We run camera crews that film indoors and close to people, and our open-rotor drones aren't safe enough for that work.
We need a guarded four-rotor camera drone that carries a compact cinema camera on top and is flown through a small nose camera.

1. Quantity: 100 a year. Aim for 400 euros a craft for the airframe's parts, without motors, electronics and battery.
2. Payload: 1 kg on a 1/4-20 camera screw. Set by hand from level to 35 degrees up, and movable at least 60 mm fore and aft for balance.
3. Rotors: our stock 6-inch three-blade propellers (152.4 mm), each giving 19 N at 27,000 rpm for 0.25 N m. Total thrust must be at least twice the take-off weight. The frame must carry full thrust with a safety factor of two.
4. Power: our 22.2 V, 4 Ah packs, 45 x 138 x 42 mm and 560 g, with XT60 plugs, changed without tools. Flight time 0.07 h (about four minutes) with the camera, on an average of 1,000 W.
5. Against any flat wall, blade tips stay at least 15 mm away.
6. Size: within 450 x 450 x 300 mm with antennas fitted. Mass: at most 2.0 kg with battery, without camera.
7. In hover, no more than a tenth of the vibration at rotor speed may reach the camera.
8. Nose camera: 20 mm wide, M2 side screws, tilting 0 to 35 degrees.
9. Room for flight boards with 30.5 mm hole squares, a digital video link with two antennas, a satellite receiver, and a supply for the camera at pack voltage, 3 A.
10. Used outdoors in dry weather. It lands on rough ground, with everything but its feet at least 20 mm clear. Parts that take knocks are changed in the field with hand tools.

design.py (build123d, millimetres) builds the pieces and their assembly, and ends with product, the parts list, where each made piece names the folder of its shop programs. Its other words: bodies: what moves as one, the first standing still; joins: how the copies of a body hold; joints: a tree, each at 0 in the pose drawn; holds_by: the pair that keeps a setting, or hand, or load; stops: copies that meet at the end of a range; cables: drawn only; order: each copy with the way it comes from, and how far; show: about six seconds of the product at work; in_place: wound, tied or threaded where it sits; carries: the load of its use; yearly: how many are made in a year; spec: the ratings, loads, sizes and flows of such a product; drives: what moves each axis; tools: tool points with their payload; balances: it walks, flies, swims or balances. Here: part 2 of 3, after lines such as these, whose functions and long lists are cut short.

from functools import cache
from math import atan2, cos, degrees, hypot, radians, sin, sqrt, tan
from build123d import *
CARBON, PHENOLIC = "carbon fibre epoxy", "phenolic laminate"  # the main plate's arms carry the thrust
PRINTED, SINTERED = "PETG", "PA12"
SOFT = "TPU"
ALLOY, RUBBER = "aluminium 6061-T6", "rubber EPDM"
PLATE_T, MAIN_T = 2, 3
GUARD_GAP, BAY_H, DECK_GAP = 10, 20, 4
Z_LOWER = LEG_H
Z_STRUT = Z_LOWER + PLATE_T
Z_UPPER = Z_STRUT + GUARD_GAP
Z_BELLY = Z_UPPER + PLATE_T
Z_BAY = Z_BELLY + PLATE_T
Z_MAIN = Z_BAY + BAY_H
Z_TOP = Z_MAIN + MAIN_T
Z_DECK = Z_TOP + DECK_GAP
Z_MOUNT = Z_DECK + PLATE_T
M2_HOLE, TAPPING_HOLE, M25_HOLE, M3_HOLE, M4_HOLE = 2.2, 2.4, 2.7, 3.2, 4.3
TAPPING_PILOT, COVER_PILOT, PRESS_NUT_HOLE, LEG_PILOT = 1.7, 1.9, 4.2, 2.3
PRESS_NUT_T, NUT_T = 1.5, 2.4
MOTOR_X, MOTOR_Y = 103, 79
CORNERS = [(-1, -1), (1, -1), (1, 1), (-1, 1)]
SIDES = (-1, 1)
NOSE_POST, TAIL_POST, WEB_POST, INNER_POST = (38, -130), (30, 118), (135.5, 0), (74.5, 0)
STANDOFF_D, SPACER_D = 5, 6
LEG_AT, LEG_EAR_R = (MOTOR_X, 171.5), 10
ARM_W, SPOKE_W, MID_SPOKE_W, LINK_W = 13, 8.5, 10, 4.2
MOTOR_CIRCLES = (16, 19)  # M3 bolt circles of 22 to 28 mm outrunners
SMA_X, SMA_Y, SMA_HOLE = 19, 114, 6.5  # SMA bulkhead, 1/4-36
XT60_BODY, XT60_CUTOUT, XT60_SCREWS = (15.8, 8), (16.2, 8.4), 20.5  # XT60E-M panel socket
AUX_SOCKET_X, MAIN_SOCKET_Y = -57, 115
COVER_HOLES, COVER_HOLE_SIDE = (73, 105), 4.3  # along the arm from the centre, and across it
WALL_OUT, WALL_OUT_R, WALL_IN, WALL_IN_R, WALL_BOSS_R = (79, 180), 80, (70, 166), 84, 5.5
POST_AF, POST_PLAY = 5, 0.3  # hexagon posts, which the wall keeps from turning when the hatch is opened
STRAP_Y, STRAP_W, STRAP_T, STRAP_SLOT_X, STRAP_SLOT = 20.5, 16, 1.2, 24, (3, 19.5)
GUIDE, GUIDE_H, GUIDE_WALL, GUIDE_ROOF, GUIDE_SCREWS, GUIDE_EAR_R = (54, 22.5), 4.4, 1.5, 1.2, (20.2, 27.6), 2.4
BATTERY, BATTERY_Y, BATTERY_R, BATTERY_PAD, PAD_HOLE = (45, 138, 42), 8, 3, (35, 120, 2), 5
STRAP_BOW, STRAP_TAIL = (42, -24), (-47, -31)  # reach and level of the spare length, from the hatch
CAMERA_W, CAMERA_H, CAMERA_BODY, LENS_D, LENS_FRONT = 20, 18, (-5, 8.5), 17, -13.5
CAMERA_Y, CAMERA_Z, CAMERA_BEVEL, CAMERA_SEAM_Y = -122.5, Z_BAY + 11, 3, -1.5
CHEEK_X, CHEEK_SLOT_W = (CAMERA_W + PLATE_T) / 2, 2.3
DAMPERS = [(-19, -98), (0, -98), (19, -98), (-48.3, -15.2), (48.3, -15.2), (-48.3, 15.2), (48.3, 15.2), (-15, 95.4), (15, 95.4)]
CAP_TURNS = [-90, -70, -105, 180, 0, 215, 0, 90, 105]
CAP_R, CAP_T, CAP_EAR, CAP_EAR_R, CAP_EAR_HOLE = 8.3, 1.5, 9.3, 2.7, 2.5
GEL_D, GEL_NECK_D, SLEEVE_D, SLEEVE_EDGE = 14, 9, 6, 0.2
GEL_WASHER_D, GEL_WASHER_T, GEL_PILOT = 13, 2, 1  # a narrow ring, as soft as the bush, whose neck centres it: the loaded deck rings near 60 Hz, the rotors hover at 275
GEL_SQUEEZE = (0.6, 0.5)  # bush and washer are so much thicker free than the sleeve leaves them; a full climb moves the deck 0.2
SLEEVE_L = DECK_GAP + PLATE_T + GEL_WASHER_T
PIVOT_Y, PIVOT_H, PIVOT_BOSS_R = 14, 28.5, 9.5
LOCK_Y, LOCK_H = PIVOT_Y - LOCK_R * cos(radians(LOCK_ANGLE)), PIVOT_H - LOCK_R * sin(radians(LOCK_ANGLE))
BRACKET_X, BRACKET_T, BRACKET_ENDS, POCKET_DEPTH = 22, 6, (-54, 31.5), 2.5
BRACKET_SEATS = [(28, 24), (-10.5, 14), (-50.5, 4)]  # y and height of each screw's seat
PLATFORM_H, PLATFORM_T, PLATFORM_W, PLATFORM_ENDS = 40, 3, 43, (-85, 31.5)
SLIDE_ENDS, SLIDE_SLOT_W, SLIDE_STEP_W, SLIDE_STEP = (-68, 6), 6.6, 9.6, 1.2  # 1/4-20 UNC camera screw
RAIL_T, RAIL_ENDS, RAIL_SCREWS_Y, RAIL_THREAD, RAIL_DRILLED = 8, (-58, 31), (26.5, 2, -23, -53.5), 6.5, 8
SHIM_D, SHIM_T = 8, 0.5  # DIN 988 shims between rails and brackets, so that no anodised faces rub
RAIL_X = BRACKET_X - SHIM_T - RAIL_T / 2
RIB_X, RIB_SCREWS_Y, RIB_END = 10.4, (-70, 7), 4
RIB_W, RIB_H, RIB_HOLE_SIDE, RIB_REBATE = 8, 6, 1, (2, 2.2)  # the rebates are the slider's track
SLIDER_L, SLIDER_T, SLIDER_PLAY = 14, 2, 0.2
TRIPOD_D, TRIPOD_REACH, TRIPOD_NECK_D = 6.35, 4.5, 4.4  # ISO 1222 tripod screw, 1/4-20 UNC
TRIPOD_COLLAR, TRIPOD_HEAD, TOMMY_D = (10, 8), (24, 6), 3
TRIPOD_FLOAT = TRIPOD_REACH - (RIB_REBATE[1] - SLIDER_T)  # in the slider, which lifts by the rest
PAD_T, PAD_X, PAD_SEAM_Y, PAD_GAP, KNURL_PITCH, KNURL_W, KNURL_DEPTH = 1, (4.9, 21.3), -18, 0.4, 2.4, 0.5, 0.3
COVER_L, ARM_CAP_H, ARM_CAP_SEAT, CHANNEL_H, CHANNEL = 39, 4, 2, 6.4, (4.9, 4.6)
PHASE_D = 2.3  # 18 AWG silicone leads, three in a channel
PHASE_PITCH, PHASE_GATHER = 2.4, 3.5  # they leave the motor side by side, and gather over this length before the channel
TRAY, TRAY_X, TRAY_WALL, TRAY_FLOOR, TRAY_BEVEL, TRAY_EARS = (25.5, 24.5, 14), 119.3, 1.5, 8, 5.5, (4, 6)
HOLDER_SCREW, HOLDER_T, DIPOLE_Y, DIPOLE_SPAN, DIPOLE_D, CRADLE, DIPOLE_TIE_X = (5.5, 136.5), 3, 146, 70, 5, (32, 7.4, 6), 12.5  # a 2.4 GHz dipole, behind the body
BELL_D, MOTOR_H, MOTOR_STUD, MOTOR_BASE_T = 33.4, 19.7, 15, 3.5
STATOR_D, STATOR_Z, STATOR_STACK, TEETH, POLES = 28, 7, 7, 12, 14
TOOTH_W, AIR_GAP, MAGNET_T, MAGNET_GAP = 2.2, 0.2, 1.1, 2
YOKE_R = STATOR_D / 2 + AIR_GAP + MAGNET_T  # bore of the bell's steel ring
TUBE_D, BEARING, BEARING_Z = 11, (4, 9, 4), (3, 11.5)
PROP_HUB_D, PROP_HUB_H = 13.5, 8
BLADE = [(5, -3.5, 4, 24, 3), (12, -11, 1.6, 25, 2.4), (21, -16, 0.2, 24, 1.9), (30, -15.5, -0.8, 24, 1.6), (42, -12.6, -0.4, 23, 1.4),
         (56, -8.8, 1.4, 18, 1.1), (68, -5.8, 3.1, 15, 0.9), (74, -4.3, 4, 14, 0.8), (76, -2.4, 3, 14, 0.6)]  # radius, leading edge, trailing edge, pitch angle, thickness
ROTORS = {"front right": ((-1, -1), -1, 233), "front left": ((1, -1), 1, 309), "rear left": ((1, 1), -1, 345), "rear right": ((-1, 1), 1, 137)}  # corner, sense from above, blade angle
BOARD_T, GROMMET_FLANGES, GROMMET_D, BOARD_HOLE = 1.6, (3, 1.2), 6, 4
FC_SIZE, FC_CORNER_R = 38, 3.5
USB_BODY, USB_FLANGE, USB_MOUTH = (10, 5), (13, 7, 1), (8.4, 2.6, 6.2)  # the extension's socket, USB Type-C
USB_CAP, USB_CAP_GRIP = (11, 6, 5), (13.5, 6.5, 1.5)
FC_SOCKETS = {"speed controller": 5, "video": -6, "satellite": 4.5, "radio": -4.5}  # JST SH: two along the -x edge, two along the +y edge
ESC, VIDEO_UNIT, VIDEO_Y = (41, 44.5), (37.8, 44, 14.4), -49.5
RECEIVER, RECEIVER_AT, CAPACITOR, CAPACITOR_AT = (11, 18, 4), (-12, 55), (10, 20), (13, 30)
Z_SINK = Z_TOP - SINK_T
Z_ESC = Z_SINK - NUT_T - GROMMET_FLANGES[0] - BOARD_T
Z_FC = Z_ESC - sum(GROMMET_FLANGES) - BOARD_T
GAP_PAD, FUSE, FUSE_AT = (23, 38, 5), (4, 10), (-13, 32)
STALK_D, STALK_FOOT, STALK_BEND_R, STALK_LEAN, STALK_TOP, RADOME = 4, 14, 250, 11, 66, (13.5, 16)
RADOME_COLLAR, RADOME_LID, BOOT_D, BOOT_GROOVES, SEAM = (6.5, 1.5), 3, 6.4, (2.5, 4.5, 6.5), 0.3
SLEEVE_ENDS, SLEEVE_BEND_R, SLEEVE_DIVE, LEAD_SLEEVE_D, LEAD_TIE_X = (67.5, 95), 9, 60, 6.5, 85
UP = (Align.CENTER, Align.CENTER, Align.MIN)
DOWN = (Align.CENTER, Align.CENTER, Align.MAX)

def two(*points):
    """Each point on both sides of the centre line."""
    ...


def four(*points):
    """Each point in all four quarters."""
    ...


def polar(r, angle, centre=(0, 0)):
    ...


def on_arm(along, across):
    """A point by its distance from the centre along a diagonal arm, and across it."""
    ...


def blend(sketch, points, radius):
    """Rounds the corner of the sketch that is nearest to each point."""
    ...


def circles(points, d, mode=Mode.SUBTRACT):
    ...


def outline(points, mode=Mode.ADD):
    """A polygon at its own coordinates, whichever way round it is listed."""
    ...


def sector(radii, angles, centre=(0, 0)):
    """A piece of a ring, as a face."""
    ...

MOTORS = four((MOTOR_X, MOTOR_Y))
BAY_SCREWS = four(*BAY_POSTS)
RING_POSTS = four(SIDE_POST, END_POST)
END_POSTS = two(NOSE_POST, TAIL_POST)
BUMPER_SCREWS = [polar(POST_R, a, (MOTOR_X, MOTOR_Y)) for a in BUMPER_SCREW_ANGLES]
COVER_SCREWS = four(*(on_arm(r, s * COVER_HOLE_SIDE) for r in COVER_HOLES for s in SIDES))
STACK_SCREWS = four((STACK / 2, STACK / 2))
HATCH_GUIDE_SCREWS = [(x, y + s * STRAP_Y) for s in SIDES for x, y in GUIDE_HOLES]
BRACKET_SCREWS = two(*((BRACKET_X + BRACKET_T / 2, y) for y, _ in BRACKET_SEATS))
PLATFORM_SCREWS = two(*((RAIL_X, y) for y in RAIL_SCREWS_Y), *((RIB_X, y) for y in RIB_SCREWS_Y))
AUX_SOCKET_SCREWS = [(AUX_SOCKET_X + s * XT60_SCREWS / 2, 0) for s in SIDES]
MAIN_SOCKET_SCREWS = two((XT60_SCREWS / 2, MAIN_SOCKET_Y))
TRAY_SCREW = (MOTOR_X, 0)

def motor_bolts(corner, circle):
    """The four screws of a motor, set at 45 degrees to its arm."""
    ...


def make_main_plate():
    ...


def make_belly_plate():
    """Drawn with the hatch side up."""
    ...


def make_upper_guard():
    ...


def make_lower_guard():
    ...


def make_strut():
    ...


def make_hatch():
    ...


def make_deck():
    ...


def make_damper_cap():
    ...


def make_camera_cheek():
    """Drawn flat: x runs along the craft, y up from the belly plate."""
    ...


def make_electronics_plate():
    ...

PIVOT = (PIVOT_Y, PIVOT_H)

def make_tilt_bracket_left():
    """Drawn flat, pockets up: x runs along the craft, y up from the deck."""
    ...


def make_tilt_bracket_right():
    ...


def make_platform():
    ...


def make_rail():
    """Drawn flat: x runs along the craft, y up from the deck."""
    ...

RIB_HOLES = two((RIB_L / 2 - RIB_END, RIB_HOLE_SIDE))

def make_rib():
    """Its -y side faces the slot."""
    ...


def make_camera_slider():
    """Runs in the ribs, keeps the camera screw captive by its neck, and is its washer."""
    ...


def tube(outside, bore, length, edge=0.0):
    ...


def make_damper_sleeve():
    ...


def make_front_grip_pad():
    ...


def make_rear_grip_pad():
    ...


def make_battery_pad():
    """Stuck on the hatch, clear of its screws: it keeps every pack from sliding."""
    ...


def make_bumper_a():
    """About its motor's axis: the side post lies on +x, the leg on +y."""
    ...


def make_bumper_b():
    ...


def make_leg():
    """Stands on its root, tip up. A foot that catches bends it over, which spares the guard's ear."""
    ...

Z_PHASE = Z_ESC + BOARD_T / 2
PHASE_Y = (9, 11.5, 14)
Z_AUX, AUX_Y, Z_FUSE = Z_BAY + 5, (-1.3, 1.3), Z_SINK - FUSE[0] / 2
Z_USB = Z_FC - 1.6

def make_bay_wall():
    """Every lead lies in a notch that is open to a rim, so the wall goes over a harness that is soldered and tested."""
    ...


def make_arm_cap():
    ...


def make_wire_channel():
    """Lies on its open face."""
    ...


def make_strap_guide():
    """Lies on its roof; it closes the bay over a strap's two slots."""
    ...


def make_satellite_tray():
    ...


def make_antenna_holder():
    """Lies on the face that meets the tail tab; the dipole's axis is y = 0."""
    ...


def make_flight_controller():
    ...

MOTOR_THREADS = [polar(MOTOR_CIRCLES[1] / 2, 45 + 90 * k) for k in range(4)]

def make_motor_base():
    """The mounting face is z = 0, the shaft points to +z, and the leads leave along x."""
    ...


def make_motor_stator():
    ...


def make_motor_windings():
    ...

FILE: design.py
@cache
def make_motor_bearing():
    return tube(BEARING[1], BEARING[0] + 0.04, BEARING[2])


@cache
def make_motor_bell():
    r, inner, top = BELL_D / 2, YOKE_R, MOTOR_H - 1
    with BuildPart() as bell:
        with BuildSketch(Plane.XZ):
            outline([(0, 1.2), (3.2, 1.2), (3.2, BEARING_Z[0] - 0.05), (2, BEARING_Z[0] - 0.05), (2, BEARING_Z[1] + BEARING[2] + 0.05), (3, BEARING_Z[1] + BEARING[2] + 0.05),
                     (3, top - 1.8), (inner, top - 1.8), (inner, MOTOR_BASE_T + 1), (r, MOTOR_BASE_T + 1), (r, top - 1.2), (r - 1.2, top), (6.5, top), (6.5, MOTOR_H),
                     (2.5, MOTOR_H), (2.5, MOTOR_H + MOTOR_STUD - 0.5), (2, MOTOR_H + MOTOR_STUD), (0, MOTOR_H + MOTOR_STUD)])
        revolve()
        with BuildSketch(Plane.XY.offset(top - 2)):
            for k in range(6):
                add(sector((7.5, STATOR_D / 2), (60 * k + 9, 60 * k + 51)))
        extrude(amount=3, mode=Mode.SUBTRACT)
        with BuildSketch():  # socket of the retaining screw
            RegularPolygon(1, 6, major_radius=False)
        extrude(amount=2.5, mode=Mode.SUBTRACT)
    return bell.part


@cache
def make_motor_magnets():
    with BuildPart() as magnets:
        with BuildSketch(Plane.XY.offset(STATOR_Z - 0.5)):
            Circle(YOKE_R)
            Circle(YOKE_R - MAGNET_T, mode=Mode.SUBTRACT)
            with PolarLocations(STATOR_D / 2, POLES):
                Rectangle(2 * MAGNET_T, MAGNET_GAP, mode=Mode.SUBTRACT)
        extrude(amount=STATOR_STACK + 1)
    return magnets.part


def blade_section(r, lead, trail, angle, thick):
    """A cambered section across the blade, its leading edge the higher."""
    nose, tail = (Vector(r, v, -(v - (lead + trail) / 2) * tan(radians(angle)) + PROP_HUB_H / 2 - 0.6) for v in (lead, trail))
    at = lambda t, lift: nose + (tail - nose) * t + Vector(0, sin(radians(angle)), cos(radians(angle))) * (lift * thick)
    back = Edge.make_spline([at(1, 0.12), at(0.65, 0.62), at(0.3, 0.85), at(0.08, 0.55), at(0, 0.05), at(0.08, -0.2), at(0.3, -0.15), at(0.65, -0.05), at(1, -0.12)], parameters=list(range(9)))
    return Face(Wire([back, Edge.make_line(at(1, -0.12), at(1, 0.12))]))


@cache
def make_propeller_cw():
    """Turns clockwise seen from +z, and lifts toward +z."""
    blade = loft([blade_section(*row) for row in BLADE])
    with BuildPart() as propeller:
        Cylinder(PROP_HUB_D / 2, PROP_HUB_H, align=UP)
        with PolarLocations(0, 3):
            add(blade)
        Hole(2.5)
    return propeller.part


@cache
def make_propeller_ccw():
    other = make_propeller_cw()
    with BuildPart() as propeller:
        mirror(other, about=Plane.XZ)
    return propeller.part


# ======================================================================== bought: electrics

@cache
def make_speed_controller():
    with BuildPart() as esc:
        with BuildSketch():
            RectangleRounded(*ESC, 3)
            circles(STACK_SCREWS, BOARD_HOLE)
        extrude(amount=BOARD_T)
        with Locations((0, 0, BOARD_T)):
            with GridLocations(6, 6.5, 4, 6):
                Box(5, 5.8, 1.1, align=UP)  # 24 transistors
        with GridLocations(13, 13, 2, 2):
            Box(5, 5, 1, align=DOWN)  # four controllers
        with Locations((-ESC[0] / 2 + 2.2, FC_SOCKETS["speed controller"], 0)):
            Box(4.4, 10, 2.9, align=DOWN)  # JST SH socket, 8 ways
    return esc.part


@cache
def make_thermal_pad():
    """Drawn free; the speed controller's transistors squeeze it by a seventh, and shed their heat through it into the plate."""
    with BuildPart() as pad:
        Box(*GAP_PAD, align=DOWN)
    return pad.part


@cache
def make_fuse():
    with BuildPart() as fuse:
        Cylinder(FUSE[0] / 2, FUSE[1], rotation=(0, 90, 0))
        fillet(fuse.edges().filter_by(GeomType.CIRCLE), 0.5)
    return fuse.part


@cache
def make_capacitor():
    with BuildPart() as can:
        Cylinder(CAPACITOR[0] / 2, CAPACITOR[1], align=UP)
        fillet(can.edges().filter_by(GeomType.CIRCLE), 0.8)
    return can.part


@cache
def make_video_unit():
    w, l, h = VIDEO_UNIT
    with BuildPart() as unit:
        with BuildSketch():
            RectangleRounded(w, l, 2.5)
        extrude(amount=-h)
        with Locations((0, 0, -h)):
            with GridLocations(4, 1, 9, 1):
                Box(1.6, l, 0.8, align=UP, mode=Mode.SUBTRACT)
        with Locations((0, 5 - l / 2, -h)):  # the case's screw
            Cylinder(2.4, 1.4, align=UP, mode=Mode.SUBTRACT)
            Cylinder(1.9, 1.4, align=UP)
            Cylinder(0.7, 0.8, align=UP, mode=Mode.SUBTRACT)
    return unit.part


@cache
def make_usb_extension():
    """The flange bears on z = 0, outside the wall; a flexible strip leads to the plug in the flight controller, whose tongue isn't drawn."""
    reach = (WALL_OUT[0] - FC_SIZE) / 2 - 0.2
    with BuildPart() as extension:
        with BuildSketch():
            RectangleRounded(*USB_FLANGE[:2], 2)
        extrude(amount=USB_FLANGE[2])
        for z, length in ((0, -9), (-reach, 6)):
            with BuildSketch(Plane.XY.offset(z)):
                RectangleRounded(*USB_BODY, 1.5)
            extrude(amount=length)
        Box(USB_BODY[0] - 2, 1, reach, align=DOWN)
        with BuildSketch(Plane.XY.offset(USB_FLANGE[2])):
            SlotOverall(*USB_MOUTH[:2])
        extrude(amount=-USB_MOUTH[2], mode=Mode.SUBTRACT)
    return extension.part


@cache
def make_usb_cap():
    with BuildPart() as cap:
        for (w, h, length), z in ((USB_CAP, 0), (USB_CAP_GRIP, USB_CAP[2])):
            with BuildSketch(Plane.XY.offset(z)):
                RectangleRounded(w, h, 1.5)
            extrude(amount=length)
        with BuildSketch():
            SlotOverall(*USB_MOUTH[:2])
        extrude(amount=1 - USB_MOUTH[2])
    return cap.part


@cache
def make_radio_receiver():
    with BuildPart() as receiver:
        Box(*RECEIVER, align=DOWN)
        fillet(receiver.edges().filter_by(Axis.Y), 1)
    return receiver.part


@cache
def make_satellite_receiver():
    with BuildPart() as receiver:
        Box(22, 20, 2.5, align=UP)
        with Locations((-9.5, 0, 2.5)):
            Box(3, 6, 2, align=UP)  # JST SH socket, 4 ways
    return receiver.part


@cache
def make_patch_antenna():
    with BuildPart() as patch:
        with BuildSketch():
            RectangleRounded(15, 15, 1.5)
        extrude(amount=4)
    return patch.part


@cache
def make_patch_electrode():
    with BuildPart() as electrode:
        with BuildSketch() as plan:
            Rectangle(11.5, 11.5)
            chamfer(plan.vertices(), 1)
        extrude(amount=0.3)
        Cylinder(1, 0.7, align=UP)
    return electrode.part


@cache
def make_nose_camera():
    """About its side screws, looking along -y."""
    with BuildPart() as camera:
        with Locations((0, sum(CAMERA_BODY) / 2, 0)):
            Box(CAMERA_W, CAMERA_BODY[1] - CAMERA_BODY[0], CAMERA_H)
        chamfer(camera.edges().filter_by(Axis.Y), CAMERA_BEVEL)
        with BuildSketch(Plane.XZ.offset(-CAMERA_SEAM_Y)):  # seam between the halves of the case
            Rectangle(CAMERA_W, CAMERA_H)
            Rectangle(CAMERA_W, CAMERA_H - 2 * SEAM, mode=Mode.SUBTRACT)
        extrude(amount=SEAM, mode=Mode.SUBTRACT)
        with BuildSketch():  # barrel, and a bezel of two steps
            outline([(0, CAMERA_BODY[0]), (LENS_D / 2, CAMERA_BODY[0]), (7, LENS_FRONT + 5), (LENS_D / 2, LENS_FRONT + 4), (LENS_D / 2, LENS_FRONT + 0.5), (LENS_D / 2 - 0.5, LENS_FRONT),
                     (7.2, LENS_FRONT), (7, LENS_FRONT + 0.6), (6, LENS_FRONT + 0.6), (5.6, LENS_FRONT + 1.5), (0, LENS_FRONT + 1.5)])
        revolve(axis=Axis.Y)
        with Locations(*two((CAMERA_W / 2, 0))):
            Cylinder(1, 8, rotation=(0, 90, 0), mode=Mode.SUBTRACT)
    return camera.part


@cache
def make_camera_lens():
    with BuildPart() as lens:
        with BuildSketch():
            with BuildLine():
                Polyline((0, LENS_FRONT), (0, LENS_FRONT + 1.5), (5, LENS_FRONT + 1.5))
                RadiusArc((5, LENS_FRONT + 1.5), (0, LENS_FRONT), 9)
            make_face()
        revolve(axis=Axis.Y)
    return lens.part


def xt60_section(size):
    with BuildSketch(mode=Mode.PRIVATE) as plan:
        Rectangle(*size)
        chamfer(plan.vertices().group_by(Axis.X)[-1], 2)
        fillet(plan.vertices().group_by(Axis.X)[0], size[1] / 8)
    return plan.sketch


XT60_MOUTH, XT60_BACK, XT60_FLANGE, XT60_PINS = 4.5, 9, 3.5, two((3.6, 0))


@cache
def make_power_socket():
    """The flange bears on z = 0; the mouth opens toward +z."""
    with BuildPart() as socket:
        with BuildSketch(Plane.XY.offset(-XT60_BACK)):
            add(xt60_section(XT60_BODY))
        extrude(amount=XT60_BACK + XT60_MOUTH)
        with BuildSketch():
            SlotOverall(XT60_SCREWS + 6, XT60_BODY[1])
            circles(two((XT60_SCREWS / 2, 0)), 2.5)
        extrude(amount=-XT60_FLANGE)
        with BuildSketch(Plane.XY.offset(XT60_MOUTH)):
            add(xt60_section((XT60_BODY[0] - 1.6, XT60_BODY[1] - 1.6)))
            circles(XT60_PINS, 3.5)
        extrude(amount=-7.5, mode=Mode.SUBTRACT)
        with Locations(*((x, y, -XT60_BACK) for x, y in XT60_PINS)):
            Cylinder(2.1, 3, align=DOWN)  # solder cups
    return socket.part


@cache
def make_battery_plug():
    with BuildPart() as plug:
        with BuildSketch():
            add(xt60_section(XT60_BODY))
        extrude(amount=10)
        with BuildSketch():
            add(xt60_section((XT60_BODY[0] - 1.7, XT60_BODY[1] - 1.7)))
            circles(XT60_PINS, 3.5)
        extrude(amount=-7)
    return plug.part


@cache
def make_battery():
    with BuildPart() as pack:
        Box(*BATTERY, align=DOWN)
        fillet(pack.edges(), BATTERY_R)
    return pack.part


@cache
def make_battery_strap():
    """Drawn closed, with its spare length standing out; z = 0 is the underside of the hatch."""
    half, floor = BATTERY[0] / 2, -BATTERY[2] - BATTERY_PAD[2]
    with BuildPart() as strap:
        with BuildSketch(Plane.XZ):
            with BuildLine() as spare:
                ThreePointArc((half + STRAP_T, -14), STRAP_BOW, (half - 2 * BATTERY_R, floor - STRAP_T))
                RadiusArc((2 * BATTERY_R - half, floor - STRAP_T), STRAP_TAIL, 40)
            for arc in spare.edges():
                SlotArc(arc, STRAP_T)
            for gap, mode in ((STRAP_T, Mode.ADD), (0, Mode.SUBTRACT)):
                with BuildSketch(mode=Mode.PRIVATE) as loop:
                    outline(two((half + gap, floor - gap)) + two((half + gap, PLATE_T + gap))[::-1])
                    blend(loop, two((half, floor)), BATTERY_R + gap)
                add(loop.sketch, mode=mode)
        extrude(amount=STRAP_W / 2, both=True)
        with Locations((half + STRAP_T + 0.3, 0, -13)):
            Box(2.4, STRAP_W + 4, 8)  # buckle
    return strap.part


SMA_D, SMA_AF, SMA_NUT_T, SMA_THREAD = 6.35, 8, 1.8, 10.5


def hexagon(across, height, z=0.0):
    with BuildSketch(Plane.XY.offset(z), mode=Mode.PRIVATE) as plan:
        RegularPolygon(across / 2, 6, major_radius=False)
    return Solid.extrude(Pos(0, 0, z) * plan.sketch_local.face(), (0, 0, height))


@cache
def make_antenna_socket():
    with BuildPart() as socket:
        Cylinder(SMA_D / 2, SMA_THREAD, align=UP)
        add(hexagon(SMA_AF, 2, -2))
        Cylinder(2.5, 18, align=DOWN)  # right-angle body
    return socket.part


@cache
def make_antenna_nut():
    return nut(SMA_D, SMA_AF, SMA_NUT_T)


@cache
def make_antenna_plug():
    with BuildPart() as plug:
        add(nut(SMA_D, SMA_AF, 8))
        with Locations((0, 0, SMA_THREAD - MAIN_T - SMA_NUT_T - 0.7)):
            Cylinder(3.3, 4, align=UP)
    return plug.part


STALK_KNEE = (STALK_BEND_R * (1 - cos(radians(STALK_LEAN))), STALK_FOOT + STALK_BEND_R * sin(radians(STALK_LEAN)))
STALK_END = polar(STALK_TOP, 90 - STALK_LEAN, STALK_KNEE)


@cache
def make_antenna_stalk():
    with BuildPart() as stalk:
        with BuildLine(Plane.XZ):
            foot = Line((0, 0), (0, STALK_FOOT))
            TangentArc(foot @ 1, STALK_KNEE, tangent=(0, 1))
            Line(STALK_KNEE, STALK_END)
        with BuildSketch():
            Circle(STALK_D / 2)
        sweep()
        Cylinder(BOOT_D / 2, 8, align=UP)  # ribbed boot
        with Locations((0, 0, 8)):
            Cone(BOOT_D / 2, STALK_D / 2 + 0.3, 5, align=UP)
        with Locations(*((0, 0, z) for z in BOOT_GROOVES)):
            Torus(BOOT_D / 2, SEAM, mode=Mode.SUBTRACT)
    return stalk.part


@cache
def make_antenna_cap():
    with BuildPart() as cap:
        with Locations((0, 0, RADOME_COLLAR[1])):
            Cylinder(RADOME[0] / 2, RADOME[1], align=UP)
        for end, radius in ((0, 3), (-1, 2)):
            fillet(cap.edges().filter_by(GeomType.CIRCLE).sort_by(Axis.Z)[end], radius)
        Cylinder(RADOME_COLLAR[0] / 2, RADOME_COLLAR[1], align=UP)
        with Locations((0, 0, RADOME_COLLAR[1] + RADOME[1] - RADOME_LID)):  # seam of the lid
            Torus(RADOME[0] / 2, SEAM, mode=Mode.SUBTRACT)
    return cap.part


@cache
def make_dipole():
    with BuildPart() as dipole:
        Cylinder(DIPOLE_D / 2, CRADLE[0] + 8, rotation=(0, 90, 0))
        Cylinder(0.9, DIPOLE_SPAN, rotation=(0, 90, 0))
        with Locations(*two((DIPOLE_SPAN / 2 - 5, 0))):
            Cylinder(1.6, 10, rotation=(0, 90, 0))
    return dipole.part


def cable_tie(block, round_d, round_y):
    """Drawn tight round a bar that stands on y = 0 and a round above it; its axis is z."""
    with BuildSketch(mode=Mode.PRIVATE) as bundle:
        with BuildLine():
            corner = Vector(block[0] / 2, block[1] - round_y)
            touch = degrees(atan2(corner.Y, corner.X)) + degrees(atan2(sqrt(corner.length ** 2 - round_d ** 2 / 4), round_d / 2))
            crown = CenterArc((0, round_y), round_d / 2, touch, 180 - 2 * touch)
            Polyline(crown @ 1, (-block[0] / 2, block[1]), (-block[0] / 2, 0), (block[0] / 2, 0), (block[0] / 2, block[1]), crown @ 0)
        make_face()
    with BuildPart() as tie:
        with BuildSketch():
            offset(bundle.sketch, 1)
            with Locations((block[0] / 2 + 1.8, block[1] / 2)):
                Rectangle(3.6, 4.5)  # ratchet head
            add(bundle.sketch, mode=Mode.SUBTRACT)
        extrude(amount=1.25, both=True)
    return tie.part


Z_SLEEVE = Z_TOP + 1.7 + LEAD_SLEEVE_D / 2  # over a button head


@cache
def make_lead_tie():
    return cable_tie((MID_SPOKE_W + 0.1, MAIN_T), LEAD_SLEEVE_D, Z_SLEEVE - Z_MAIN)


@cache
def make_dipole_tie():
    return cable_tie(CRADLE[1:], DIPOLE_D, CRADLE[2])


@cache
def make_lead_sleeve():
    """Lies along the spoke, and dives into the slot."""
    with BuildPart() as sleeve:
        with BuildLine(Plane.XZ):
            Line((SLEEVE_ENDS[1], 0), (SLEEVE_ENDS[0], 0))
            CenterArc((SLEEVE_ENDS[0], -SLEEVE_BEND_R), SLEEVE_BEND_R, 90, SLEEVE_DIVE)
        with BuildSketch(Plane.YZ.offset(SLEEVE_ENDS[1])):
            Circle(LEAD_SLEEVE_D / 2)
            Circle(LEAD_SLEEVE_D / 2 - 0.8, mode=Mode.SUBTRACT)
        sweep()
    return sleeve.part


# ======================================================================== bought: mounts and fasteners

def bush(flange_d, flanges, neck_d, neck_h, bore):
    """A flange, a neck, and a second flange if that has a height."""
    with BuildPart() as part:
        Cylinder(flange_d / 2, flanges[0], align=UP)
        Cylinder(neck_d / 2, flanges[0] + neck_h, align=UP)
        if flanges[1]:
            with Locations((0, 0, flanges[0] + neck_h)):
                Cylinder(flange_d / 2, flanges[1], align=UP)
        Hole(bore / 2)
    return part.part


def screw(kind, d, length):
    """The head bears on z = 0 and the shank points to -z; a countersunk head ends at z = 0."""
    heads = {"cap": {2: (3.8, 2, 1.5), 3: (5.5, 3, 2.5), 4: (7, 4, 3)}, "button": {2.5: (4.7, 1.4, 1.5), 3: (5.7, 1.65, 2)}, "sunk": {3: (6.72, 1.86, 2)},
             "pan": {2.2: (4.2, 1.8, 0), 2.9: (5.5, 2.4, 0)}, "flat": {2: (4, 1, 0)}}
    head_d, head_h, key = heads[kind][d]
    r, rim, point = d / 2, head_d / 2, 0.12 * d if key else 0.8 * d
    head = {"cap": [(r, 0), (rim, 0), (rim, 0.9 * head_h), (rim - 0.1 * head_h, head_h), (0, head_h)],
            "button": [(r, 0), (rim, 0), (rim, 0.25), (0.8 * rim, 0.65 * head_h), (0.5 * rim, head_h), (0, head_h)],
            "pan": [(r, 0), (rim, 0), (rim, 0.5 * head_h), (0.67 * rim, head_h), (0, head_h)]}.get(kind, [(r, -head_h), (rim, 0), (0, 0)])
    with BuildPart() as part:
        with BuildSketch(Plane.XZ):
            outline([(0, -length), (r - point if key else 0.2, -length), (r, point - length), *head])
        revolve()
        with BuildSketch(Plane.XY.offset(head[-1][1])):
            if key:
                RegularPolygon(key / 2, 6, major_radius=False)
            else:
                Rectangle(1.1 * d, 0.5)
                Rectangle(0.5, 1.1 * d)
        extrude(amount=-0.55 * head_h, mode=Mode.SUBTRACT)
    return part.part


def nut(d, across, height, collar=0.0):
    with BuildPart() as part:
        add(hexagon(across, height))
        if collar:
            Cylinder(0.47 * across, collar, align=UP)
        Hole(d / 2)
    return part.part


@cache
def make_propeller_nut():
    with BuildPart() as part:
        add(nut(5, 8, 4.7, 6.2))
        Cylinder(5.9, 1, align=UP)
        Hole(2.5)
    return part.part


@cache
def make_press_nut():
    """Pressed in from below, so that its screw pulls it onto its flange."""
    with BuildPart() as part:
        Cylinder(2.8, PRESS_NUT_T, align=UP)
        Cylinder(PRESS_NUT_HOLE / 2 + 0.025, PRESS_NUT_T, align=DOWN)
        Hole(1.5)
    return part.part


WASHER_T, WAVE_T = 0.8, 0.5


@cache
def make_bay_post():
    return nut(3, POST_AF, BAY_H)


@cache
def make_camera_screw():
    """Hangs on the slider at z = 0, sunk level with the pads, so that the camera lies flat before its thread is started.
    Finger and thumb turn it from the sides at any tilt, and a key in a cross hole pulls it tight."""
    tip, collar = RIB_REBATE[1] - SLIDER_T + PLATFORM_T + PAD_T, -SLIDER_T - TRIPOD_FLOAT
    head = collar - TRIPOD_COLLAR[1] - TRIPOD_HEAD[1] / 2
    with BuildPart() as part:
        with BuildSketch(Plane.XZ):
            outline([(0, head), (TRIPOD_COLLAR[0] / 2, head), (TRIPOD_COLLAR[0] / 2, collar), (TRIPOD_NECK_D / 2, collar), (TRIPOD_NECK_D / 2, 0),
                     (TRIPOD_D / 2, 0), (TRIPOD_D / 2, tip - 0.5), (TRIPOD_D / 2 - 0.5, tip), (0, tip)])
        revolve()
        with BuildSketch(Plane.XY.offset(head)):
            Circle(TRIPOD_HEAD[0] / 2)
            with PolarLocations(TRIPOD_HEAD[0] / 2, 18, 10):
                Circle(0.5, mode=Mode.SUBTRACT)  # knurl
        extrude(amount=TRIPOD_HEAD[1] / 2, both=True)
        with Locations((0, 0, head)):
            with PolarLocations(TRIPOD_HEAD[0] / 2, 6):
                Cylinder(TOMMY_D / 2, TRIPOD_HEAD[0] - TRIPOD_COLLAR[0], rotation=(0, 90, 0), mode=Mode.SUBTRACT)
    return part.part


# ======================================================================== assembly

def upright(points, z, turn=0.0):
    return [Location((x, y, z), (0, 0, turn)) for x, y in points]


def hanging(points, z):
    return [Location((x, y, z), (180, 0, 0)) for x, y in points]


def sideways(x, y, z):
    """On both sides of the centre line, with +z pointing outward."""
    return [Location((s * x, y, z), (0, s * 90, 0)) for s in SIDES]


def on_edge(x, z):
    """A piece drawn flat, stood up along the craft with its thickness toward +x."""
    return Plane((x, 0, z), (0, 1, 0), (1, 0, 0)).location


def along_arm(corner, r, z):
    a, b = corner
    return Rot(0, 0, degrees(atan2(b * MOTOR_Y, a * MOTOR_X))) * Pos(r, 0, z)


FLIP = Rot(180, 0, 0)
MOTOR_PLACES = [along_arm(c, hypot(MOTOR_X, MOTOR_Y), Z_MAIN) * FLIP for c in CORNERS]
Z_PROP = Z_MAIN - MOTOR_H - PROP_HUB_H
PROP_PLACES = {sense: [Location((a * MOTOR_X, b * MOTOR_Y, Z_PROP), (0, 0, angle)) for (a, b), s, angle in ROTORS.values() if s == sense] for sense in SIDES}
Z_PLATFORM = Z_MOUNT + PLATFORM_H
Z_GRIP = Z_PLATFORM + PLATFORM_T
Z_SLIDER = Z_PLATFORM - RIB_REBATE[1]
USB_PLACE = Plane((WALL_OUT[0] / 2, 0, Z_USB), (0, 1, 0), (1, 0, 0)).location
Z_PLUG = Z_TOP + SMA_NUT_T + 0.7
Z_STALK = Z_MAIN + SMA_THREAD + 4
ANTENNAS = [Location((s * SMA_X, SMA_Y, 0), (0, 0, 90 - 90 * s)) for s in SIDES]
TILT_SCREWS = [(PIVOT_Y, Z_MOUNT + PIVOT_H), (LOCK_Y, Z_MOUNT + LOCK_H)]
MAIN_SOCKET = Pos(0, MAIN_SOCKET_Y, Z_STRUT) * FLIP
Z_BATTERY = Z_UPPER - BATTERY_PAD[2]
Z_DIPOLE = Z_LOWER - CRADLE[2]
Z_PATCH = Z_TOP + TRAY_FLOOR + 2.5

if __name__ == "__main__":
    cap6, cap8, cap10, cap12, cap14, cap18, cap25, cap28 = (screw("cap", 3, length) for length in (6, 8, 10, 12, 14, 18, 25, 28))
    button10, button20, sunk8 = screw("button", 3, 10), screw("button", 3, 20), screw("sunk", 3, 8)
    tilt_screw, camera_screw, socket_screw = screw("cap", 4, 14), screw("cap", 2, 5), screw("button", 2.5, 6)
    cover_screw, bumper_screw, guide_screw, leg_screw = screw("pan", 2.2, 9.5), screw("pan", 2.2, 6.5), screw("flat", 2, 6), screw("pan", 2.9, 16)
    short_standoff, long_standoff = tube(STANDOFF_D, 3, BAY_H, 0.2), tube(STANDOFF_D, 3, BAY_H + PLATE_T, 0.2)
    spacer, web_spacer = tube(SPACER_D, M3_HOLE, GUARD_GAP, 0.2), tube(SPACER_D, M3_HOLE, GUARD_GAP - PLATE_T, 0.2)
    gel_bush, gel_washer = bush(GEL_D, (DECK_GAP + GEL_SQUEEZE[0], 0), GEL_NECK_D, PLATE_T + GEL_PILOT, SLEEVE_D), tube(GEL_WASHER_D, GEL_NECK_D, GEL_WASHER_T + GEL_SQUEEZE[1])
    grommet = bush(GROMMET_D, GROMMET_FLANGES, BOARD_HOLE, BOARD_T, 3)
    lock_nut, stud_nut, washer, pivot_washer = nut(3, 5.5, NUT_T, 4), nut(3, 5.5, NUT_T), tube(9, M4_HOLE, WASHER_T), tube(9, M4_HOLE, WAVE_T)
    shim = tube(SHIM_D, 4.1, SHIM_T)
    cover_at = sum(COVER_HOLES) / 2

    assembly = Compound(children=[
        Pos(0, 0, Z_MAIN) * make_main_plate(),  # Main plate-1
        Pos(0, 0, Z_SINK) * make_electronics_plate(),  # Electronics plate-1
        Pos(0, 0, Z_BAY) * make_bay_wall(),  # Bay wall-1
        Pos(0, 0, Z_BAY) * Rot(0, 180, 0) * make_belly_plate(),  # Belly plate-1
        Pos(0, 0, Z_BELLY) * Rot(0, 180, 0) * make_upper_guard(),  # Upper guard-1
        Pos(0, 0, Z_UPPER) * make_upper_guard(),  # Upper guard-2
        Pos(0, 0, Z_LOWER) * make_lower_guard(),  # Lower guard-1
        *[p * make_strut() for p in upright(two(((WEB_POST[0] + INNER_POST[0]) / 2, 0)), Z_STRUT)],  # Strut
        *[p * make_bay_post() for p in upright(BAY_SCREWS, Z_BAY)],  # Bay post
        *[p * button10 for p in upright(BAY_SCREWS + [INNER_POST], Z_TOP)],  # Bay screw
        *[p * short_standoff for p in upright(END_POSTS + two(INNER_POST), Z_BAY)],  # Body standoff
        *[p * long_standoff for p in upright(RING_POSTS + two(WEB_POST), Z_BELLY)],  # Guard standoff
        *[p * cap8 for p in upright(RING_POSTS + END_POSTS + two(INNER_POST, WEB_POST)[::2], Z_TOP)],  # Standoff screw
        *[p * spacer for p in upright(RING_POSTS + END_POSTS, Z_STRUT) + upright(two(INNER_POST), Z_STRUT + PLATE_T)],  # Guard spacer
        *[p * web_spacer for p in upright(two(WEB_POST), Z_STRUT + PLATE_T)],  # Web spacer
        *[p * button20 for p in hanging(RING_POSTS + two(WEB_POST), Z_LOWER)],  # Guard screw
        *[p * cap25 for p in hanging(END_POSTS, Z_LOWER)],  # End screw
        *[p * cap25 for p in hanging(two(INNER_POST), Z_STRUT)],  # Strut screw
        *[Location((s * MOTOR_X, s * MOTOR_Y, Z_STRUT), (0, 0, 90 - 90 * s)) * make_bumper_a() for s in SIDES],  # Bumper A

        *[Location((-s * MOTOR_X, s * MOTOR_Y, Z_STRUT), (0, 0, 90 - 90 * s)) * make_bumper_b() for s in SIDES],  # Bumper B
        *[p * bumper_screw for p in hanging(four(*BUMPER_SCREWS), Z_LOWER)],  # Bumper screw
        *[p * make_leg() for p in hanging(four(LEG_AT), Z_LOWER)],  # Leg
        *[p * leg_screw for p in upright(four(LEG_AT), Z_STRUT)],  # Leg screw
        *[p * make_motor_base() for p in MOTOR_PLACES],  # Motor base
        *[p * make_motor_stator() for p in MOTOR_PLACES],  # Motor stator
        *[p * make_motor_windings() for p in MOTOR_PLACES],  # Motor windings
        *[p * Pos(0, 0, z) * make_motor_bearing() for z in BEARING_Z for p in MOTOR_PLACES],  # Motor bearing
        *[p * make_motor_bell() for p in MOTOR_PLACES],  # Motor bell
        *[p * make_motor_magnets() for p in MOTOR_PLACES],  # Motor magnets
        *[p * cap6 for c in CORNERS for p in upright(motor_bolts(c, MOTOR_CIRCLES[1]), Z_TOP)],  # Motor screw
        *[p * make_propeller_cw() for p in PROP_PLACES[-1]],  # Propeller CW
        *[p * make_propeller_ccw() for p in PROP_PLACES[1]],  # Propeller CCW
        *[p * make_propeller_nut() for p in hanging(MOTORS, Z_PROP)],  # Propeller nut
        *[along_arm(c, cover_at, Z_TOP) * make_arm_cap() for c in CORNERS],  # Arm cap
        *[along_arm(c, cover_at, Z_MAIN) * FLIP * make_wire_channel() for c in CORNERS],  # Wire channel
        *[p * cover_screw for p in upright(COVER_SCREWS, Z_TOP + ARM_CAP_SEAT)],  # Cover screw
        *[p * button20 for p in upright(STACK_SCREWS, Z_TOP)],  # Stack screw
        *[p * stud_nut for p in hanging(STACK_SCREWS, Z_SINK)],  # Stud nut
        Pos(0, 0, Z_SINK) * make_thermal_pad(),  # Thermal pad-1
        *[p * grommet for z in (Z_ESC, Z_FC) for p in hanging(STACK_SCREWS, z + BOARD_T + GROMMET_FLANGES[0])],  # Stack grommet
        Pos(0, 0, Z_ESC) * make_speed_controller(),  # Speed controller-1
        Pos(0, 0, Z_FC + BOARD_T) * FLIP * make_flight_controller(),  # Flight controller-1
        *[p * lock_nut for p in hanging(STACK_SCREWS, Z_FC - GROMMET_FLANGES[1])],  # Stack nut
        USB_PLACE * make_usb_extension(),  # USB extension-1
        USB_PLACE * Pos(0, 0, USB_FLANGE[2]) * make_usb_cap(),  # USB cap-1
        Pos(*FUSE_AT, Z_FUSE) * make_fuse(),  # Payload fuse-1
        Location((*CAPACITOR_AT, Z_SINK - CAPACITOR[0] / 2), (-90, 0, 0)) * make_capacitor(),  # Capacitor-1
        Pos(0, VIDEO_Y, Z_SINK) * make_video_unit(),  # Video unit-1
        Pos(*RECEIVER_AT, Z_SINK) * make_radio_receiver(),  # Radio receiver-1
        *[on_edge(s * CHEEK_X - PLATE_T / 2, Z_BAY) * make_camera_cheek() for s in SIDES],  # Camera cheek
        Pos(0, CAMERA_Y, CAMERA_Z) * make_nose_camera(),  # Nose camera-1
        Pos(0, CAMERA_Y, CAMERA_Z) * make_camera_lens(),  # Nose camera lens-1
        *[p * camera_screw for p in sideways(CHEEK_X + PLATE_T / 2, CAMERA_Y, CAMERA_Z)],  # Nose camera screw
        Pos(AUX_SOCKET_X, 0, Z_MAIN) * make_power_socket(),  # Payload socket-1
        MAIN_SOCKET * make_power_socket(),  # Battery socket-1
        *[p * socket_screw for p in upright(AUX_SOCKET_SCREWS, Z_TOP) + hanging(MAIN_SOCKET_SCREWS, Z_LOWER)],  # Socket screw
        *[p * Pos(0, 0, Z_MAIN) * make_antenna_socket() for p in ANTENNAS],  # Antenna socket
        *[p * Pos(0, 0, Z_TOP) * make_antenna_nut() for p in ANTENNAS],  # Antenna nut
        *[p * Pos(0, 0, Z_PLUG) * make_antenna_plug() for p in ANTENNAS],  # Antenna plug
        *[p * Pos(0, 0, Z_STALK) * make_antenna_stalk() for p in ANTENNAS],  # Antenna stalk
        *[p * Location((STALK_END[0], 0, Z_STALK + STALK_END[1]), (0, STALK_LEAN, 0)) * make_antenna_cap() for p in ANTENNAS],  # Antenna cap
        Pos(0, DIPOLE_Y, Z_LOWER) * Rot(0, 180, 0) * make_antenna_holder(),  # Antenna holder-1
        *[p * cap10 for p in upright(two(HOLDER_SCREW), Z_STRUT)],  # Holder screw
        *[p * lock_nut for p in hanging(two(HOLDER_SCREW), Z_LOWER - HOLDER_T) + hanging([TRAY_SCREW], Z_MAIN)],  # Lock nut
        Pos(0, DIPOLE_Y, Z_DIPOLE) * make_dipole(),  # Control antenna-1
        *[Plane((s * DIPOLE_TIE_X, DIPOLE_Y, Z_LOWER), (0, 1, 0), (-1, 0, 0)).location * make_dipole_tie() for s in SIDES],  # Antenna tie
        Pos(TRAY_X, 0, Z_TOP) * make_satellite_tray(),  # Satellite tray-1
        Pos(*TRAY_SCREW, Z_TOP + TRAY_EARS[0]) * cap12,  # Inner tray screw-1
        Pos(*WEB_POST, Z_TOP + TRAY_EARS[1]) * cap14,  # Outer tray screw-1
        Pos(TRAY_X, 0, Z_TOP + TRAY_FLOOR) * make_satellite_receiver(),  # Satellite receiver-1
        Pos(TRAY_X + 0.7, 0, Z_PATCH) * make_patch_antenna(),  # Patch antenna-1
        Pos(TRAY_X + 0.7, 0, Z_PATCH + 4) * make_patch_electrode(),  # Patch electrode-1
        Pos(0, 0, Z_SLEEVE) * make_lead_sleeve(),  # Lead sleeve-1
        Pos(LEAD_TIE_X, 0, 0) * on_edge(0, Z_MAIN) * make_lead_tie(),  # Lead tie-1
        Pos(0, 0, Z_BELLY) * FLIP * make_hatch(),  # Hatch-1
        *[p * button10 for p in hanging(BAY_SCREWS, Z_UPPER)],  # Hatch screw
        *[p * make_strap_guide() for p in hanging([(0, s * STRAP_Y) for s in SIDES], Z_BELLY + GUIDE_H)],  # Strap guide
        *[p * guide_screw for p in hanging(HATCH_GUIDE_SCREWS, Z_UPPER + 0.1)],  # Guide screw
        *[Pos(0, s * STRAP_Y, Z_UPPER) * make_battery_strap() for s in SIDES],  # Battery strap
        Pos(0, BATTERY_Y, Z_BATTERY) * make_battery_pad(),  # Battery pad-1
        Pos(0, BATTERY_Y, Z_BATTERY) * make_battery(),  # Battery-1
        MAIN_SOCKET * Pos(0, 0, XT60_MOUTH) * make_battery_plug(),  # Battery plug-1
        *[p * make_press_nut() for p in hanging(DAMPERS, Z_MAIN) + hanging(BRACKET_SCREWS, Z_DECK)],  # Press nut
        *[p * make_damper_sleeve() for p in upright(DAMPERS, Z_TOP)],  # Damper sleeve
        *[p * gel_bush for p in upright(DAMPERS, Z_TOP - GEL_SQUEEZE[0])],  # Gel bush
        *[p * gel_washer for p in upright(DAMPERS, Z_MOUNT)],  # Gel washer
        *[Location((x, y, Z_TOP + SLEEVE_L), (0, 0, turn)) * make_damper_cap() for (x, y), turn in zip(DAMPERS, CAP_TURNS)],  # Damper cap
        *[p * cap14 for p in upright(DAMPERS, Z_TOP + SLEEVE_L + CAP_T)],  # Damper screw
        Pos(0, 0, Z_DECK) * make_deck(),  # Deck-1
        on_edge(BRACKET_X, Z_MOUNT) * make_tilt_bracket_left(),  # Tilt bracket left-1
        Rot(0, 0, 180) * on_edge(BRACKET_X, Z_MOUNT) * make_tilt_bracket_right(),  # Tilt bracket right-1
        *[p * cap28 for p in upright(BRACKET_SCREWS[0:2], Z_MOUNT + BRACKET_SEATS[0][1])],  # Rear bracket screw
        *[p * cap18 for p in upright(BRACKET_SCREWS[2:4], Z_MOUNT + BRACKET_SEATS[1][1])],  # Middle bracket screw
        *[p * cap8 for p in upright(BRACKET_SCREWS[4:6], Z_MOUNT + BRACKET_SEATS[2][1])],  # Front bracket screw
        Pos(0, 0, Z_PLATFORM) * make_platform(),  # Platform-1
        *[on_edge(s * RAIL_X - RAIL_T / 2, Z_MOUNT) * make_rail() for s in SIDES],  # Platform rail
        *[Location((s * (RIB_X - RIB_HOLE_SIDE), sum(RIB_SCREWS_Y) / 2, Z_PLATFORM - RIB_H), (0, 0, -90 * s)) * make_rib() for s in SIDES],  # Platform rib
        *[p * sunk8 for p in upright(PLATFORM_SCREWS, Z_GRIP)],  # Platform screw
        *[p * make_front_grip_pad() for p in upright(two((sum(PAD_X) / 2, (PLATFORM_ENDS[0] + PAD_SEAM_Y) / 2)), Z_GRIP)],  # Front grip pad
        *[p * make_rear_grip_pad() for p in upright(two((sum(PAD_X) / 2, (PLATFORM_ENDS[1] + PAD_SEAM_Y) / 2)), Z_GRIP)],  # Rear grip pad
        *[p * shim for at in TILT_SCREWS for p in sideways(BRACKET_X - SHIM_T, *at)],  # Tilt shim
        *[p * pivot_washer for p in sideways(BRACKET_X + BRACKET_T, *TILT_SCREWS[0])],  # Pivot washer
        *[p * washer for p in sideways(BRACKET_X + BRACKET_T, *TILT_SCREWS[1])],  # Tilt washer
        *[p * tilt_screw for p in sideways(BRACKET_X + BRACKET_T + WAVE_T, *TILT_SCREWS[0])],  # Pivot screw
        *[p * tilt_screw for p in sideways(BRACKET_X + BRACKET_T + WASHER_T, *TILT_SCREWS[1])],  # Tilt lock screw
        Pos(0, SLIDE_ENDS[1], Z_SLIDER) * make_camera_slider(),  # Camera slider-1
        Pos(0, SLIDE_ENDS[1], Z_SLIDER + SLIDER_T) * make_camera_screw(),  # Camera screw-1
    ])


# ======================================================================== product


def copies(name, numbers):
    return [f"{name}-{k}" for k in (range(1, numbers + 1) if isinstance(numbers, int) else numbers)]


def made(name, material, finish, **more):
    return {name: {"folder": name.lower().replace(" ", "_"), "material": material, "finish": finish, **more}}


def bought(name, what, material, finish, grams, **more):
    return {name: {"bought": what, "material": material, "finish": finish, "grams": grams, **more}}


def standard(size, *names, finish="stainless steel"):
    return {name: {"bought": size, "finish": finish} for name in names}


def locked(size, *names):
    """A fastener in a metal thread that the motors shake: it goes in with medium-strength thread lock."""
    return standard(f"{size}, thread lock", *names)


def patched(size, *names):
    """A screw that is undone in use, or that passes a print which thread lock would crack: a nylon patch locks it."""
    return standard(f"{size}, nylon patch", *names)


def thread(d, pitch, a, b, male=False):
    return {"male": male, "d": d, "pitch": pitch, "from": list(a), "to": list(b)}


def put(way, travel, *names):
    return {"put": [n for entry in names for n in ([entry] if isinstance(entry, str) else entry)], "from": way, "travel": travel}


def cable(d, finish, points, bodies=("frame", "frame")):
    """A lead along a line of points, its corners bent to a radius of three diameters."""
    corners, through = [Vector(p) for p in points], []
    ways = [(b - a).normalized() for a, b in zip(corners, corners[1:])]
    marks = [(corners[0], ways[0])]
    for corner, before, after in zip(corners[1:], ways, ways[1:]):
        back = 3.1 * d * tan(radians(before.get_angle(after)) / 2)
        marks += [(corner - before * back, before), (corner + after * back, after)]
    marks.append((corners[-1], ways[-1]))
    for k, (p, way) in enumerate(marks):
        if k == len(marks) - 1 or k == 0 or (p - marks[k - 1][0]).dot(way) > 0.3 and (marks[-1][0] - p).length > 0.3:
            through.append([bodies[k == len(marks) - 1], [round(v, 2) for v in p], [round(v, 3) for v in way]])
    return {"d": d, "finish": finish, "through": through}


def loom(colours, points):
    """Cores side by side at the 1 mm pitch of their plugs."""
    corners = [Vector(p) for p in points]
    ways = [(b - a).normalized() for a, b in zip(corners, corners[1:])]
    across, sideways = ways[0].cross(Vector(0, 0, 1)), []
    for before, after in zip([ways[0], *ways], [*ways, ways[-1]]):
        mitre = (before + after).normalized()
        sideways.append(across - before * (across.dot(mitre) / before.dot(mitre)))
        across -= mitre * (2 * across.dot(mitre))
    return [cable(0.8, f"{colour} silicone", [p + way * (k - (len(colours) - 1) / 2) for p, way in zip(corners, sideways)]) for k, colour in enumerate(colours)]


def phase_lead(corner, k):
    """One of a motor's three leads: from the windings flat against the arm, clear of the bell's rim, then along the channel, round the bay post, to its pad."""
    spread, flat = (1 - k) * PHASE_PITCH, Z_MAIN - PHASE_PITCH / 2
    across, z, lead_in = (0, Z_MAIN - 3.25, 2) if k == 1 else (spread / 2, flat, 1)
    mouth = (sum(COVER_HOLES) + COVER_L) / 2 + lead_in
    x, y = WALL_OUT[0] / 2 + 3.5 + 2.5 * k, PHASE_Y[2 - k]
    points = [(*on_arm(hypot(MOTOR_X, MOTOR_Y) - 12.5, spread), flat), (*on_arm(mouth + PHASE_GATHER, spread), flat), (*on_arm(mouth, across), z), (*on_arm(63, across), z),
              (x, 29 - k, Z_PHASE), (x, y, Z_PHASE), (ESC[0] / 2, y, Z_PHASE)]
    return cable(PHASE_D, "black silicone", [(corner[0] * px, corner[1] * py, pz) for px, py, pz in points])


BLACK, RED = "black silicone", "red silicone"
CORES = ("red", "black", "yellow", "white", "green", "blue", "orange", "grey")  # from pin 1 of each socket: supply, ground, then signals
WEAVE, PRINT_BLACK, ANODISED = "#454b53 plastic", "#121316 plastic", "black anodised"
MOTOR = "brushless outrunner motor 2807, 1500 KV, 22.2 V, 47 A, shaft M5, sensorless, N42SH magnets, 18 AWG leads"
PROPELLER = "three-blade propeller 6 x 4.5 inch"
ANTENNA = "5.8 GHz circular antenna, 150 mm, SMA plug"
SATELLITE = "GNSS receiver module 22 x 20 with patch antenna, 5 V 50 mA"
CAMERA = "digital FPV camera, 20 mm, 150 degree lens"
SOCKET = "XT60E-M panel socket, 60 A"
SMA_PITCH = 0.706
THRUST = 19  # N from one rotor at 27,000 rpm, 0.25 N m and 41 A
Z_PLUGS = Z_FC - 1.5  # mouths of the flight controller's sockets
FC_EDGE = FC_SIZE / 2
Z_VIDEO = Z_SINK - 10
ESC_PAD_Y = ESC[1] / 2 - 1
Z_CUPS, Z_PACK_LEADS = Z_STRUT + XT60_BACK + 3, Z_BATTERY - BATTERY[2] + 5
AUX_PLUS_X, AUX_MINUS_X = (AUX_SOCKET_X + x for x, _ in XT60_PINS)  # XT60: plus at the square end, minus at the chamfered end
ABOVE, BELOW, AHEAD, LEFT, RIGHT = [0, 0, 1], [0, 0, -1], [0, -1, 0], [1, 0, 0], [-1, 0, 0]
PROPELLERS = ["Propeller CW-1", "Propeller CCW-1", "Propeller CW-2", "Propeller CCW-2"]
ROTOR_NAMES = [f"{name} rotor" for name in ROTORS]

product = {
    "name": "Guarded cinema quadcopter drone, 6 inch",
    "yearly": 100,
    "pieces": {
        **made("Main plate", CARBON, WEAVE),
        **{k: v for name in ("Belly plate", "Upper guard", "Lower guard", "Strut", "Hatch", "Deck", "Damper cap", "Camera cheek") for k, v in made(name, PHENOLIC, WEAVE).items()},
        **{k: v for name in ("Bumper A", "Bumper B", "Leg") for k, v in made(name, SOFT, PRINT_BLACK).items()},
        **{k: v for name in ("Bay wall", "Wire channel") for k, v in made(name, SINTERED, PRINT_BLACK).items()},
        **{k: v for name in ("Arm cap", "Strap guide", "Satellite tray", "Antenna holder") for k, v in made(name, PRINTED, PRINT_BLACK).items()},
        **{k: v for name in ("Tilt bracket left", "Tilt bracket right", "Platform") for k, v in made(name, ALLOY, ANODISED).items()},
        **made("Platform rail", ALLOY, ANODISED, threads=[thread(4, 0.7, (*p, 0), (*p, RAIL_T)) for p in (PIVOT, (LOCK_Y, LOCK_H))]
               + [thread(3, 0.5, (y, PLATFORM_H, RAIL_T / 2), (y, PLATFORM_H - RAIL_THREAD, RAIL_T / 2)) for y in RAIL_SCREWS_Y]),
        **made("Platform rib", ALLOY, ANODISED, threads=[thread(3, 0.5, (*p, 0), (*p, RIB_H)) for p in RIB_HOLES]),
        **made("Camera slider", "stainless steel 304", "stainless steel"),
        **made("Electronics plate", "aluminium 5052-H32", "aluminium"),
        **made("Damper sleeve", ALLOY, "aluminium"),
        **made("Front grip pad", RUBBER, "#5a6068 rubber"),
        **made("Rear grip pad", RUBBER, "#5a6068 rubber"),
        **made("Battery pad", RUBBER, "black rubber"),
        **made("Flight controller", "FR4", "black plastic"),
        **bought("Motor base", MOTOR, "aluminium", ANODISED, 5, threads=[thread(3, 0.5, (*p, 0), (*p, MOTOR_BASE_T)) for p in MOTOR_THREADS]),
        **bought("Motor stator", MOTOR, "silicon steel", "#3c4a44 paint", 13),
        **bought("Motor windings", MOTOR, "copper", "copper", 10),
        **bought("Motor bearing", MOTOR, "bearing steel", "steel", 1),
        **bought("Motor bell", MOTOR, "aluminium and steel", ANODISED, 16, threads=[thread(5, 0.8, (0, 0, MOTOR_H), (0, 0, MOTOR_H + MOTOR_STUD), True)]),
        **bought("Motor magnets", MOTOR, "neodymium", "nickel", 4),
        **bought("Propeller CW", PROPELLER + ", clockwise", "PA6-GF30", "#1b1f23 plastic", 6),
        **bought("Propeller CCW", PROPELLER + ", anticlockwise", "PA6-GF30", "#1b1f23 plastic", 6),
        **bought("Propeller nut", "flanged nylon-insert lock nut M5", "steel", "blackened steel", 2, threads=[thread(5, 0.8, (0, 0, 0), (0, 0, 6.2))]),
        **bought("Speed controller", "four-channel brushless speed controller (ESC) board, 3 to 6 cells, 60 A a channel, current shunt, 30.5 mm holes", "FR4", "black plastic", 23),
        **bought("Thermal pad", "thermal gap pad 23 x 38 x 5, soft silicone, 3 W/mK", "silicone", "grey rubber", 9),
        **bought("Payload fuse", "ceramic fuse 5 A with axial leads, in a heat-shrink sleeve", "ceramic", "black plastic", 0.5),
        **bought("Capacitor", "electrolytic capacitor 1000 uF 35 V, low ESR", "aluminium", "black plastic", 3),
        **bought("Video unit", "digital video transmitter 5.8 GHz, 7.4 to 26.4 V, 8 W", "aluminium", "aluminium", 36),
        **bought("USB extension", "USB-C extension, plug to flanged socket, 20 mm flexible strip", "plastic and steel", "black plastic", 2),
        **bought("USB cap", "silicone dust cap for a USB-C socket", "silicone", "black rubber", 0.6),
        **bought("Radio receiver", "radio control receiver 2.4 GHz, 5 V 0.1 A", "FR4", "black plastic", 2),
        **bought("Control antenna", "dipole antenna 2.4 GHz with coaxial lead", "nylon", "black plastic", 3.5),
        **bought("Satellite receiver", SATELLITE, "FR4", "#1d3f5c plastic", 2),
        **bought("Patch antenna", SATELLITE, "ceramic", "#d2a884 plastic", 4),
        **bought("Patch electrode", SATELLITE, "silver", "#e4e6e6 paint", 0.2),
        **bought("Nose camera", CAMERA, "aluminium", ANODISED, 8, threads=[thread(2, 0.4, (s * CAMERA_W / 2, 0, 0), (s * (CAMERA_W / 2 - 4), 0, 0)) for s in SIDES]),
        **bought("Nose camera lens", CAMERA, "glass", "clear", 0.2),
        **{k: v for name in ("Payload socket", "Battery socket") for k, v in
           bought(name, SOCKET, "nylon and brass", "#e0a010 plastic", 4.5, threads=[thread(2.5, 0.45, (*p, 0), (*p, -XT60_FLANGE)) for p in two((XT60_SCREWS / 2, 0))]).items()},
        **bought("Battery", "lithium polymer battery pack, 6 cells, 22.2 V 4 Ah 100C, charged off the craft", "lithium polymer", "#24262a plastic", 560),
        **bought("Battery plug", "XT60 plug, 60 A, on the battery's leads", "nylon and brass", "#e0a010 plastic", 4),
        **bought("Battery strap", "rubber-faced hook-and-loop battery strap 16 x 250 with buckle", "webbing", "black fabric", 5, flexible=True),
        **bought("Antenna socket", "SMA bulkhead socket, right angle, on a coaxial lead", "brass", "gold", 4, threads=[thread(SMA_D, SMA_PITCH, (0, 0, 0), (0, 0, SMA_THREAD), True)]),
        **bought("Antenna nut", "SMA panel nut 1/4-36", "brass", "gold", 0.4, threads=[thread(SMA_D, SMA_PITCH, (0, 0, 0), (0, 0, SMA_NUT_T))]),
        **bought("Antenna plug", ANTENNA, "brass", "gold", 2.5, threads=[thread(SMA_D, SMA_PITCH, (0, 0, 0), (0, 0, 5))]),
        **bought("Antenna stalk", ANTENNA, "semi-rigid coaxial line", "black plastic", 5),
        **bought("Antenna cap", ANTENNA, "polycarbonate", "#6f7780 plastic", 2),
        **bought("Lead sleeve", "heat-shrink sleeve 6.5 x 37", "polyolefin", "black rubber", 0.4, flexible=True),
        **{k: v for name in ("Lead tie", "Antenna tie") for k, v in bought(name, "cable tie 2.5 x 100, nylon, 80 N", "pa66", "black plastic", 0.2, flexible=True).items()},
        **bought("Gel bush", "silicone gel isolator bush 14 x 7.6, bore 6", "silicone", "#2a2c30 rubber", 0.7),
        **bought("Gel washer", "silicone gel isolator washer 13 x 2.5, bore 9", "silicone", "#2a2c30 rubber", 0.2),
        **bought("Stack grommet", "silicone flight stack grommet M3, for a 4 mm hole", "silicone", "black rubber", 0.15),
        **bought("Press nut", "broaching nut M3 with knurled shank, for a 4.2 hole in laminate", "stainless steel", "stainless steel", 0.3, threads=[thread(3, 0.5, (0, 0, -PRESS_NUT_T), (0, 0, PRESS_NUT_T))]),
        **{k: v for name, length in (("Body standoff", BAY_H), ("Guard standoff", BAY_H + PLATE_T)) for k, v in
           bought(name, f"aluminium round standoff M3 x {length}, threaded, outside 5", "aluminium", ANODISED, 0.04 * length, threads=[thread(3, 0.5, (0, 0, 0), (0, 0, length))]).items()},
        **bought("Bay post", f"aluminium hexagon standoff M3 x {BAY_H}, threaded, {POST_AF} across flats", "aluminium", ANODISED, 0.9, threads=[thread(3, 0.5, (0, 0, 0), (0, 0, BAY_H))]),
        **bought("Guard spacer", "aluminium round spacer M3 x 10, plain, outside 6", "aluminium", "aluminium", 0.55),
        **bought("Web spacer", "aluminium round spacer M3 x 8, plain, outside 6", "aluminium", "aluminium", 0.44),
        **bought("Camera screw", "long-necked tripod thumb screw 1/4-20 UNC, knurled head 24 with cross holes", "stainless steel and aluminium", ANODISED, 11),
        **bought("Tilt shim", "shim ring 4 x 8 x 0.5, stainless steel, DIN 988", "stainless steel", "stainless steel", 0.15),
        **locked("ISO4762 M3x6", "Motor screw"),
        **locked("ISO4762 M3x8", "Standoff screw", "Front bracket screw"),
        **standard("ISO4762 M3x10", "Holder screw"),
        **standard("ISO4762 M3x12", "Inner tray screw"),
        **patched("ISO4762 M3x14", "Damper screw", "Outer tray screw"),
        **locked("ISO4762 M3x18", "Middle bracket screw"),
        **locked("ISO4762 M3x25", "End screw", "Strut screw"),
        **locked("ISO4762 M3x28", "Rear bracket screw"),
        **patched("ISO4762 M4x14", "Pivot screw", "Tilt lock screw"),
        **patched("ISO4762 M2x5", "Nose camera screw"),
        **locked("ISO7380 M2.5x6", "Socket screw"),  # low heads, which the plug's shoulder clears
        **patched("ISO7380 M3x10", "Bay screw", "Hatch screw"),
        **locked("ISO7380 M3x20", "Guard screw", "Stack screw"),
        **locked("ISO10642 M3x8", "Platform screw"),
        **standard("TAPPING 2.2x9.5", "Cover screw"),
        **standard("TAPPING 2.2x6.5", "Bumper screw"),
        **standard("TAPPING 2.9x16", "Leg screw"),
        **standard("WOOD 2x6", "Guide screw"),  # a countersunk thread-forming screw for plastics
        **locked("ISO4032 M3", "Stud nut"),
        **standard("ISO10511 M3", "Lock nut"),
        **standard("ISO10511 M3", "Stack nut", finish="blackened steel"),
        **standard("ISO7089 M4", "Tilt washer"),
        **standard("DIN137 M4", "Pivot washer"),
    },
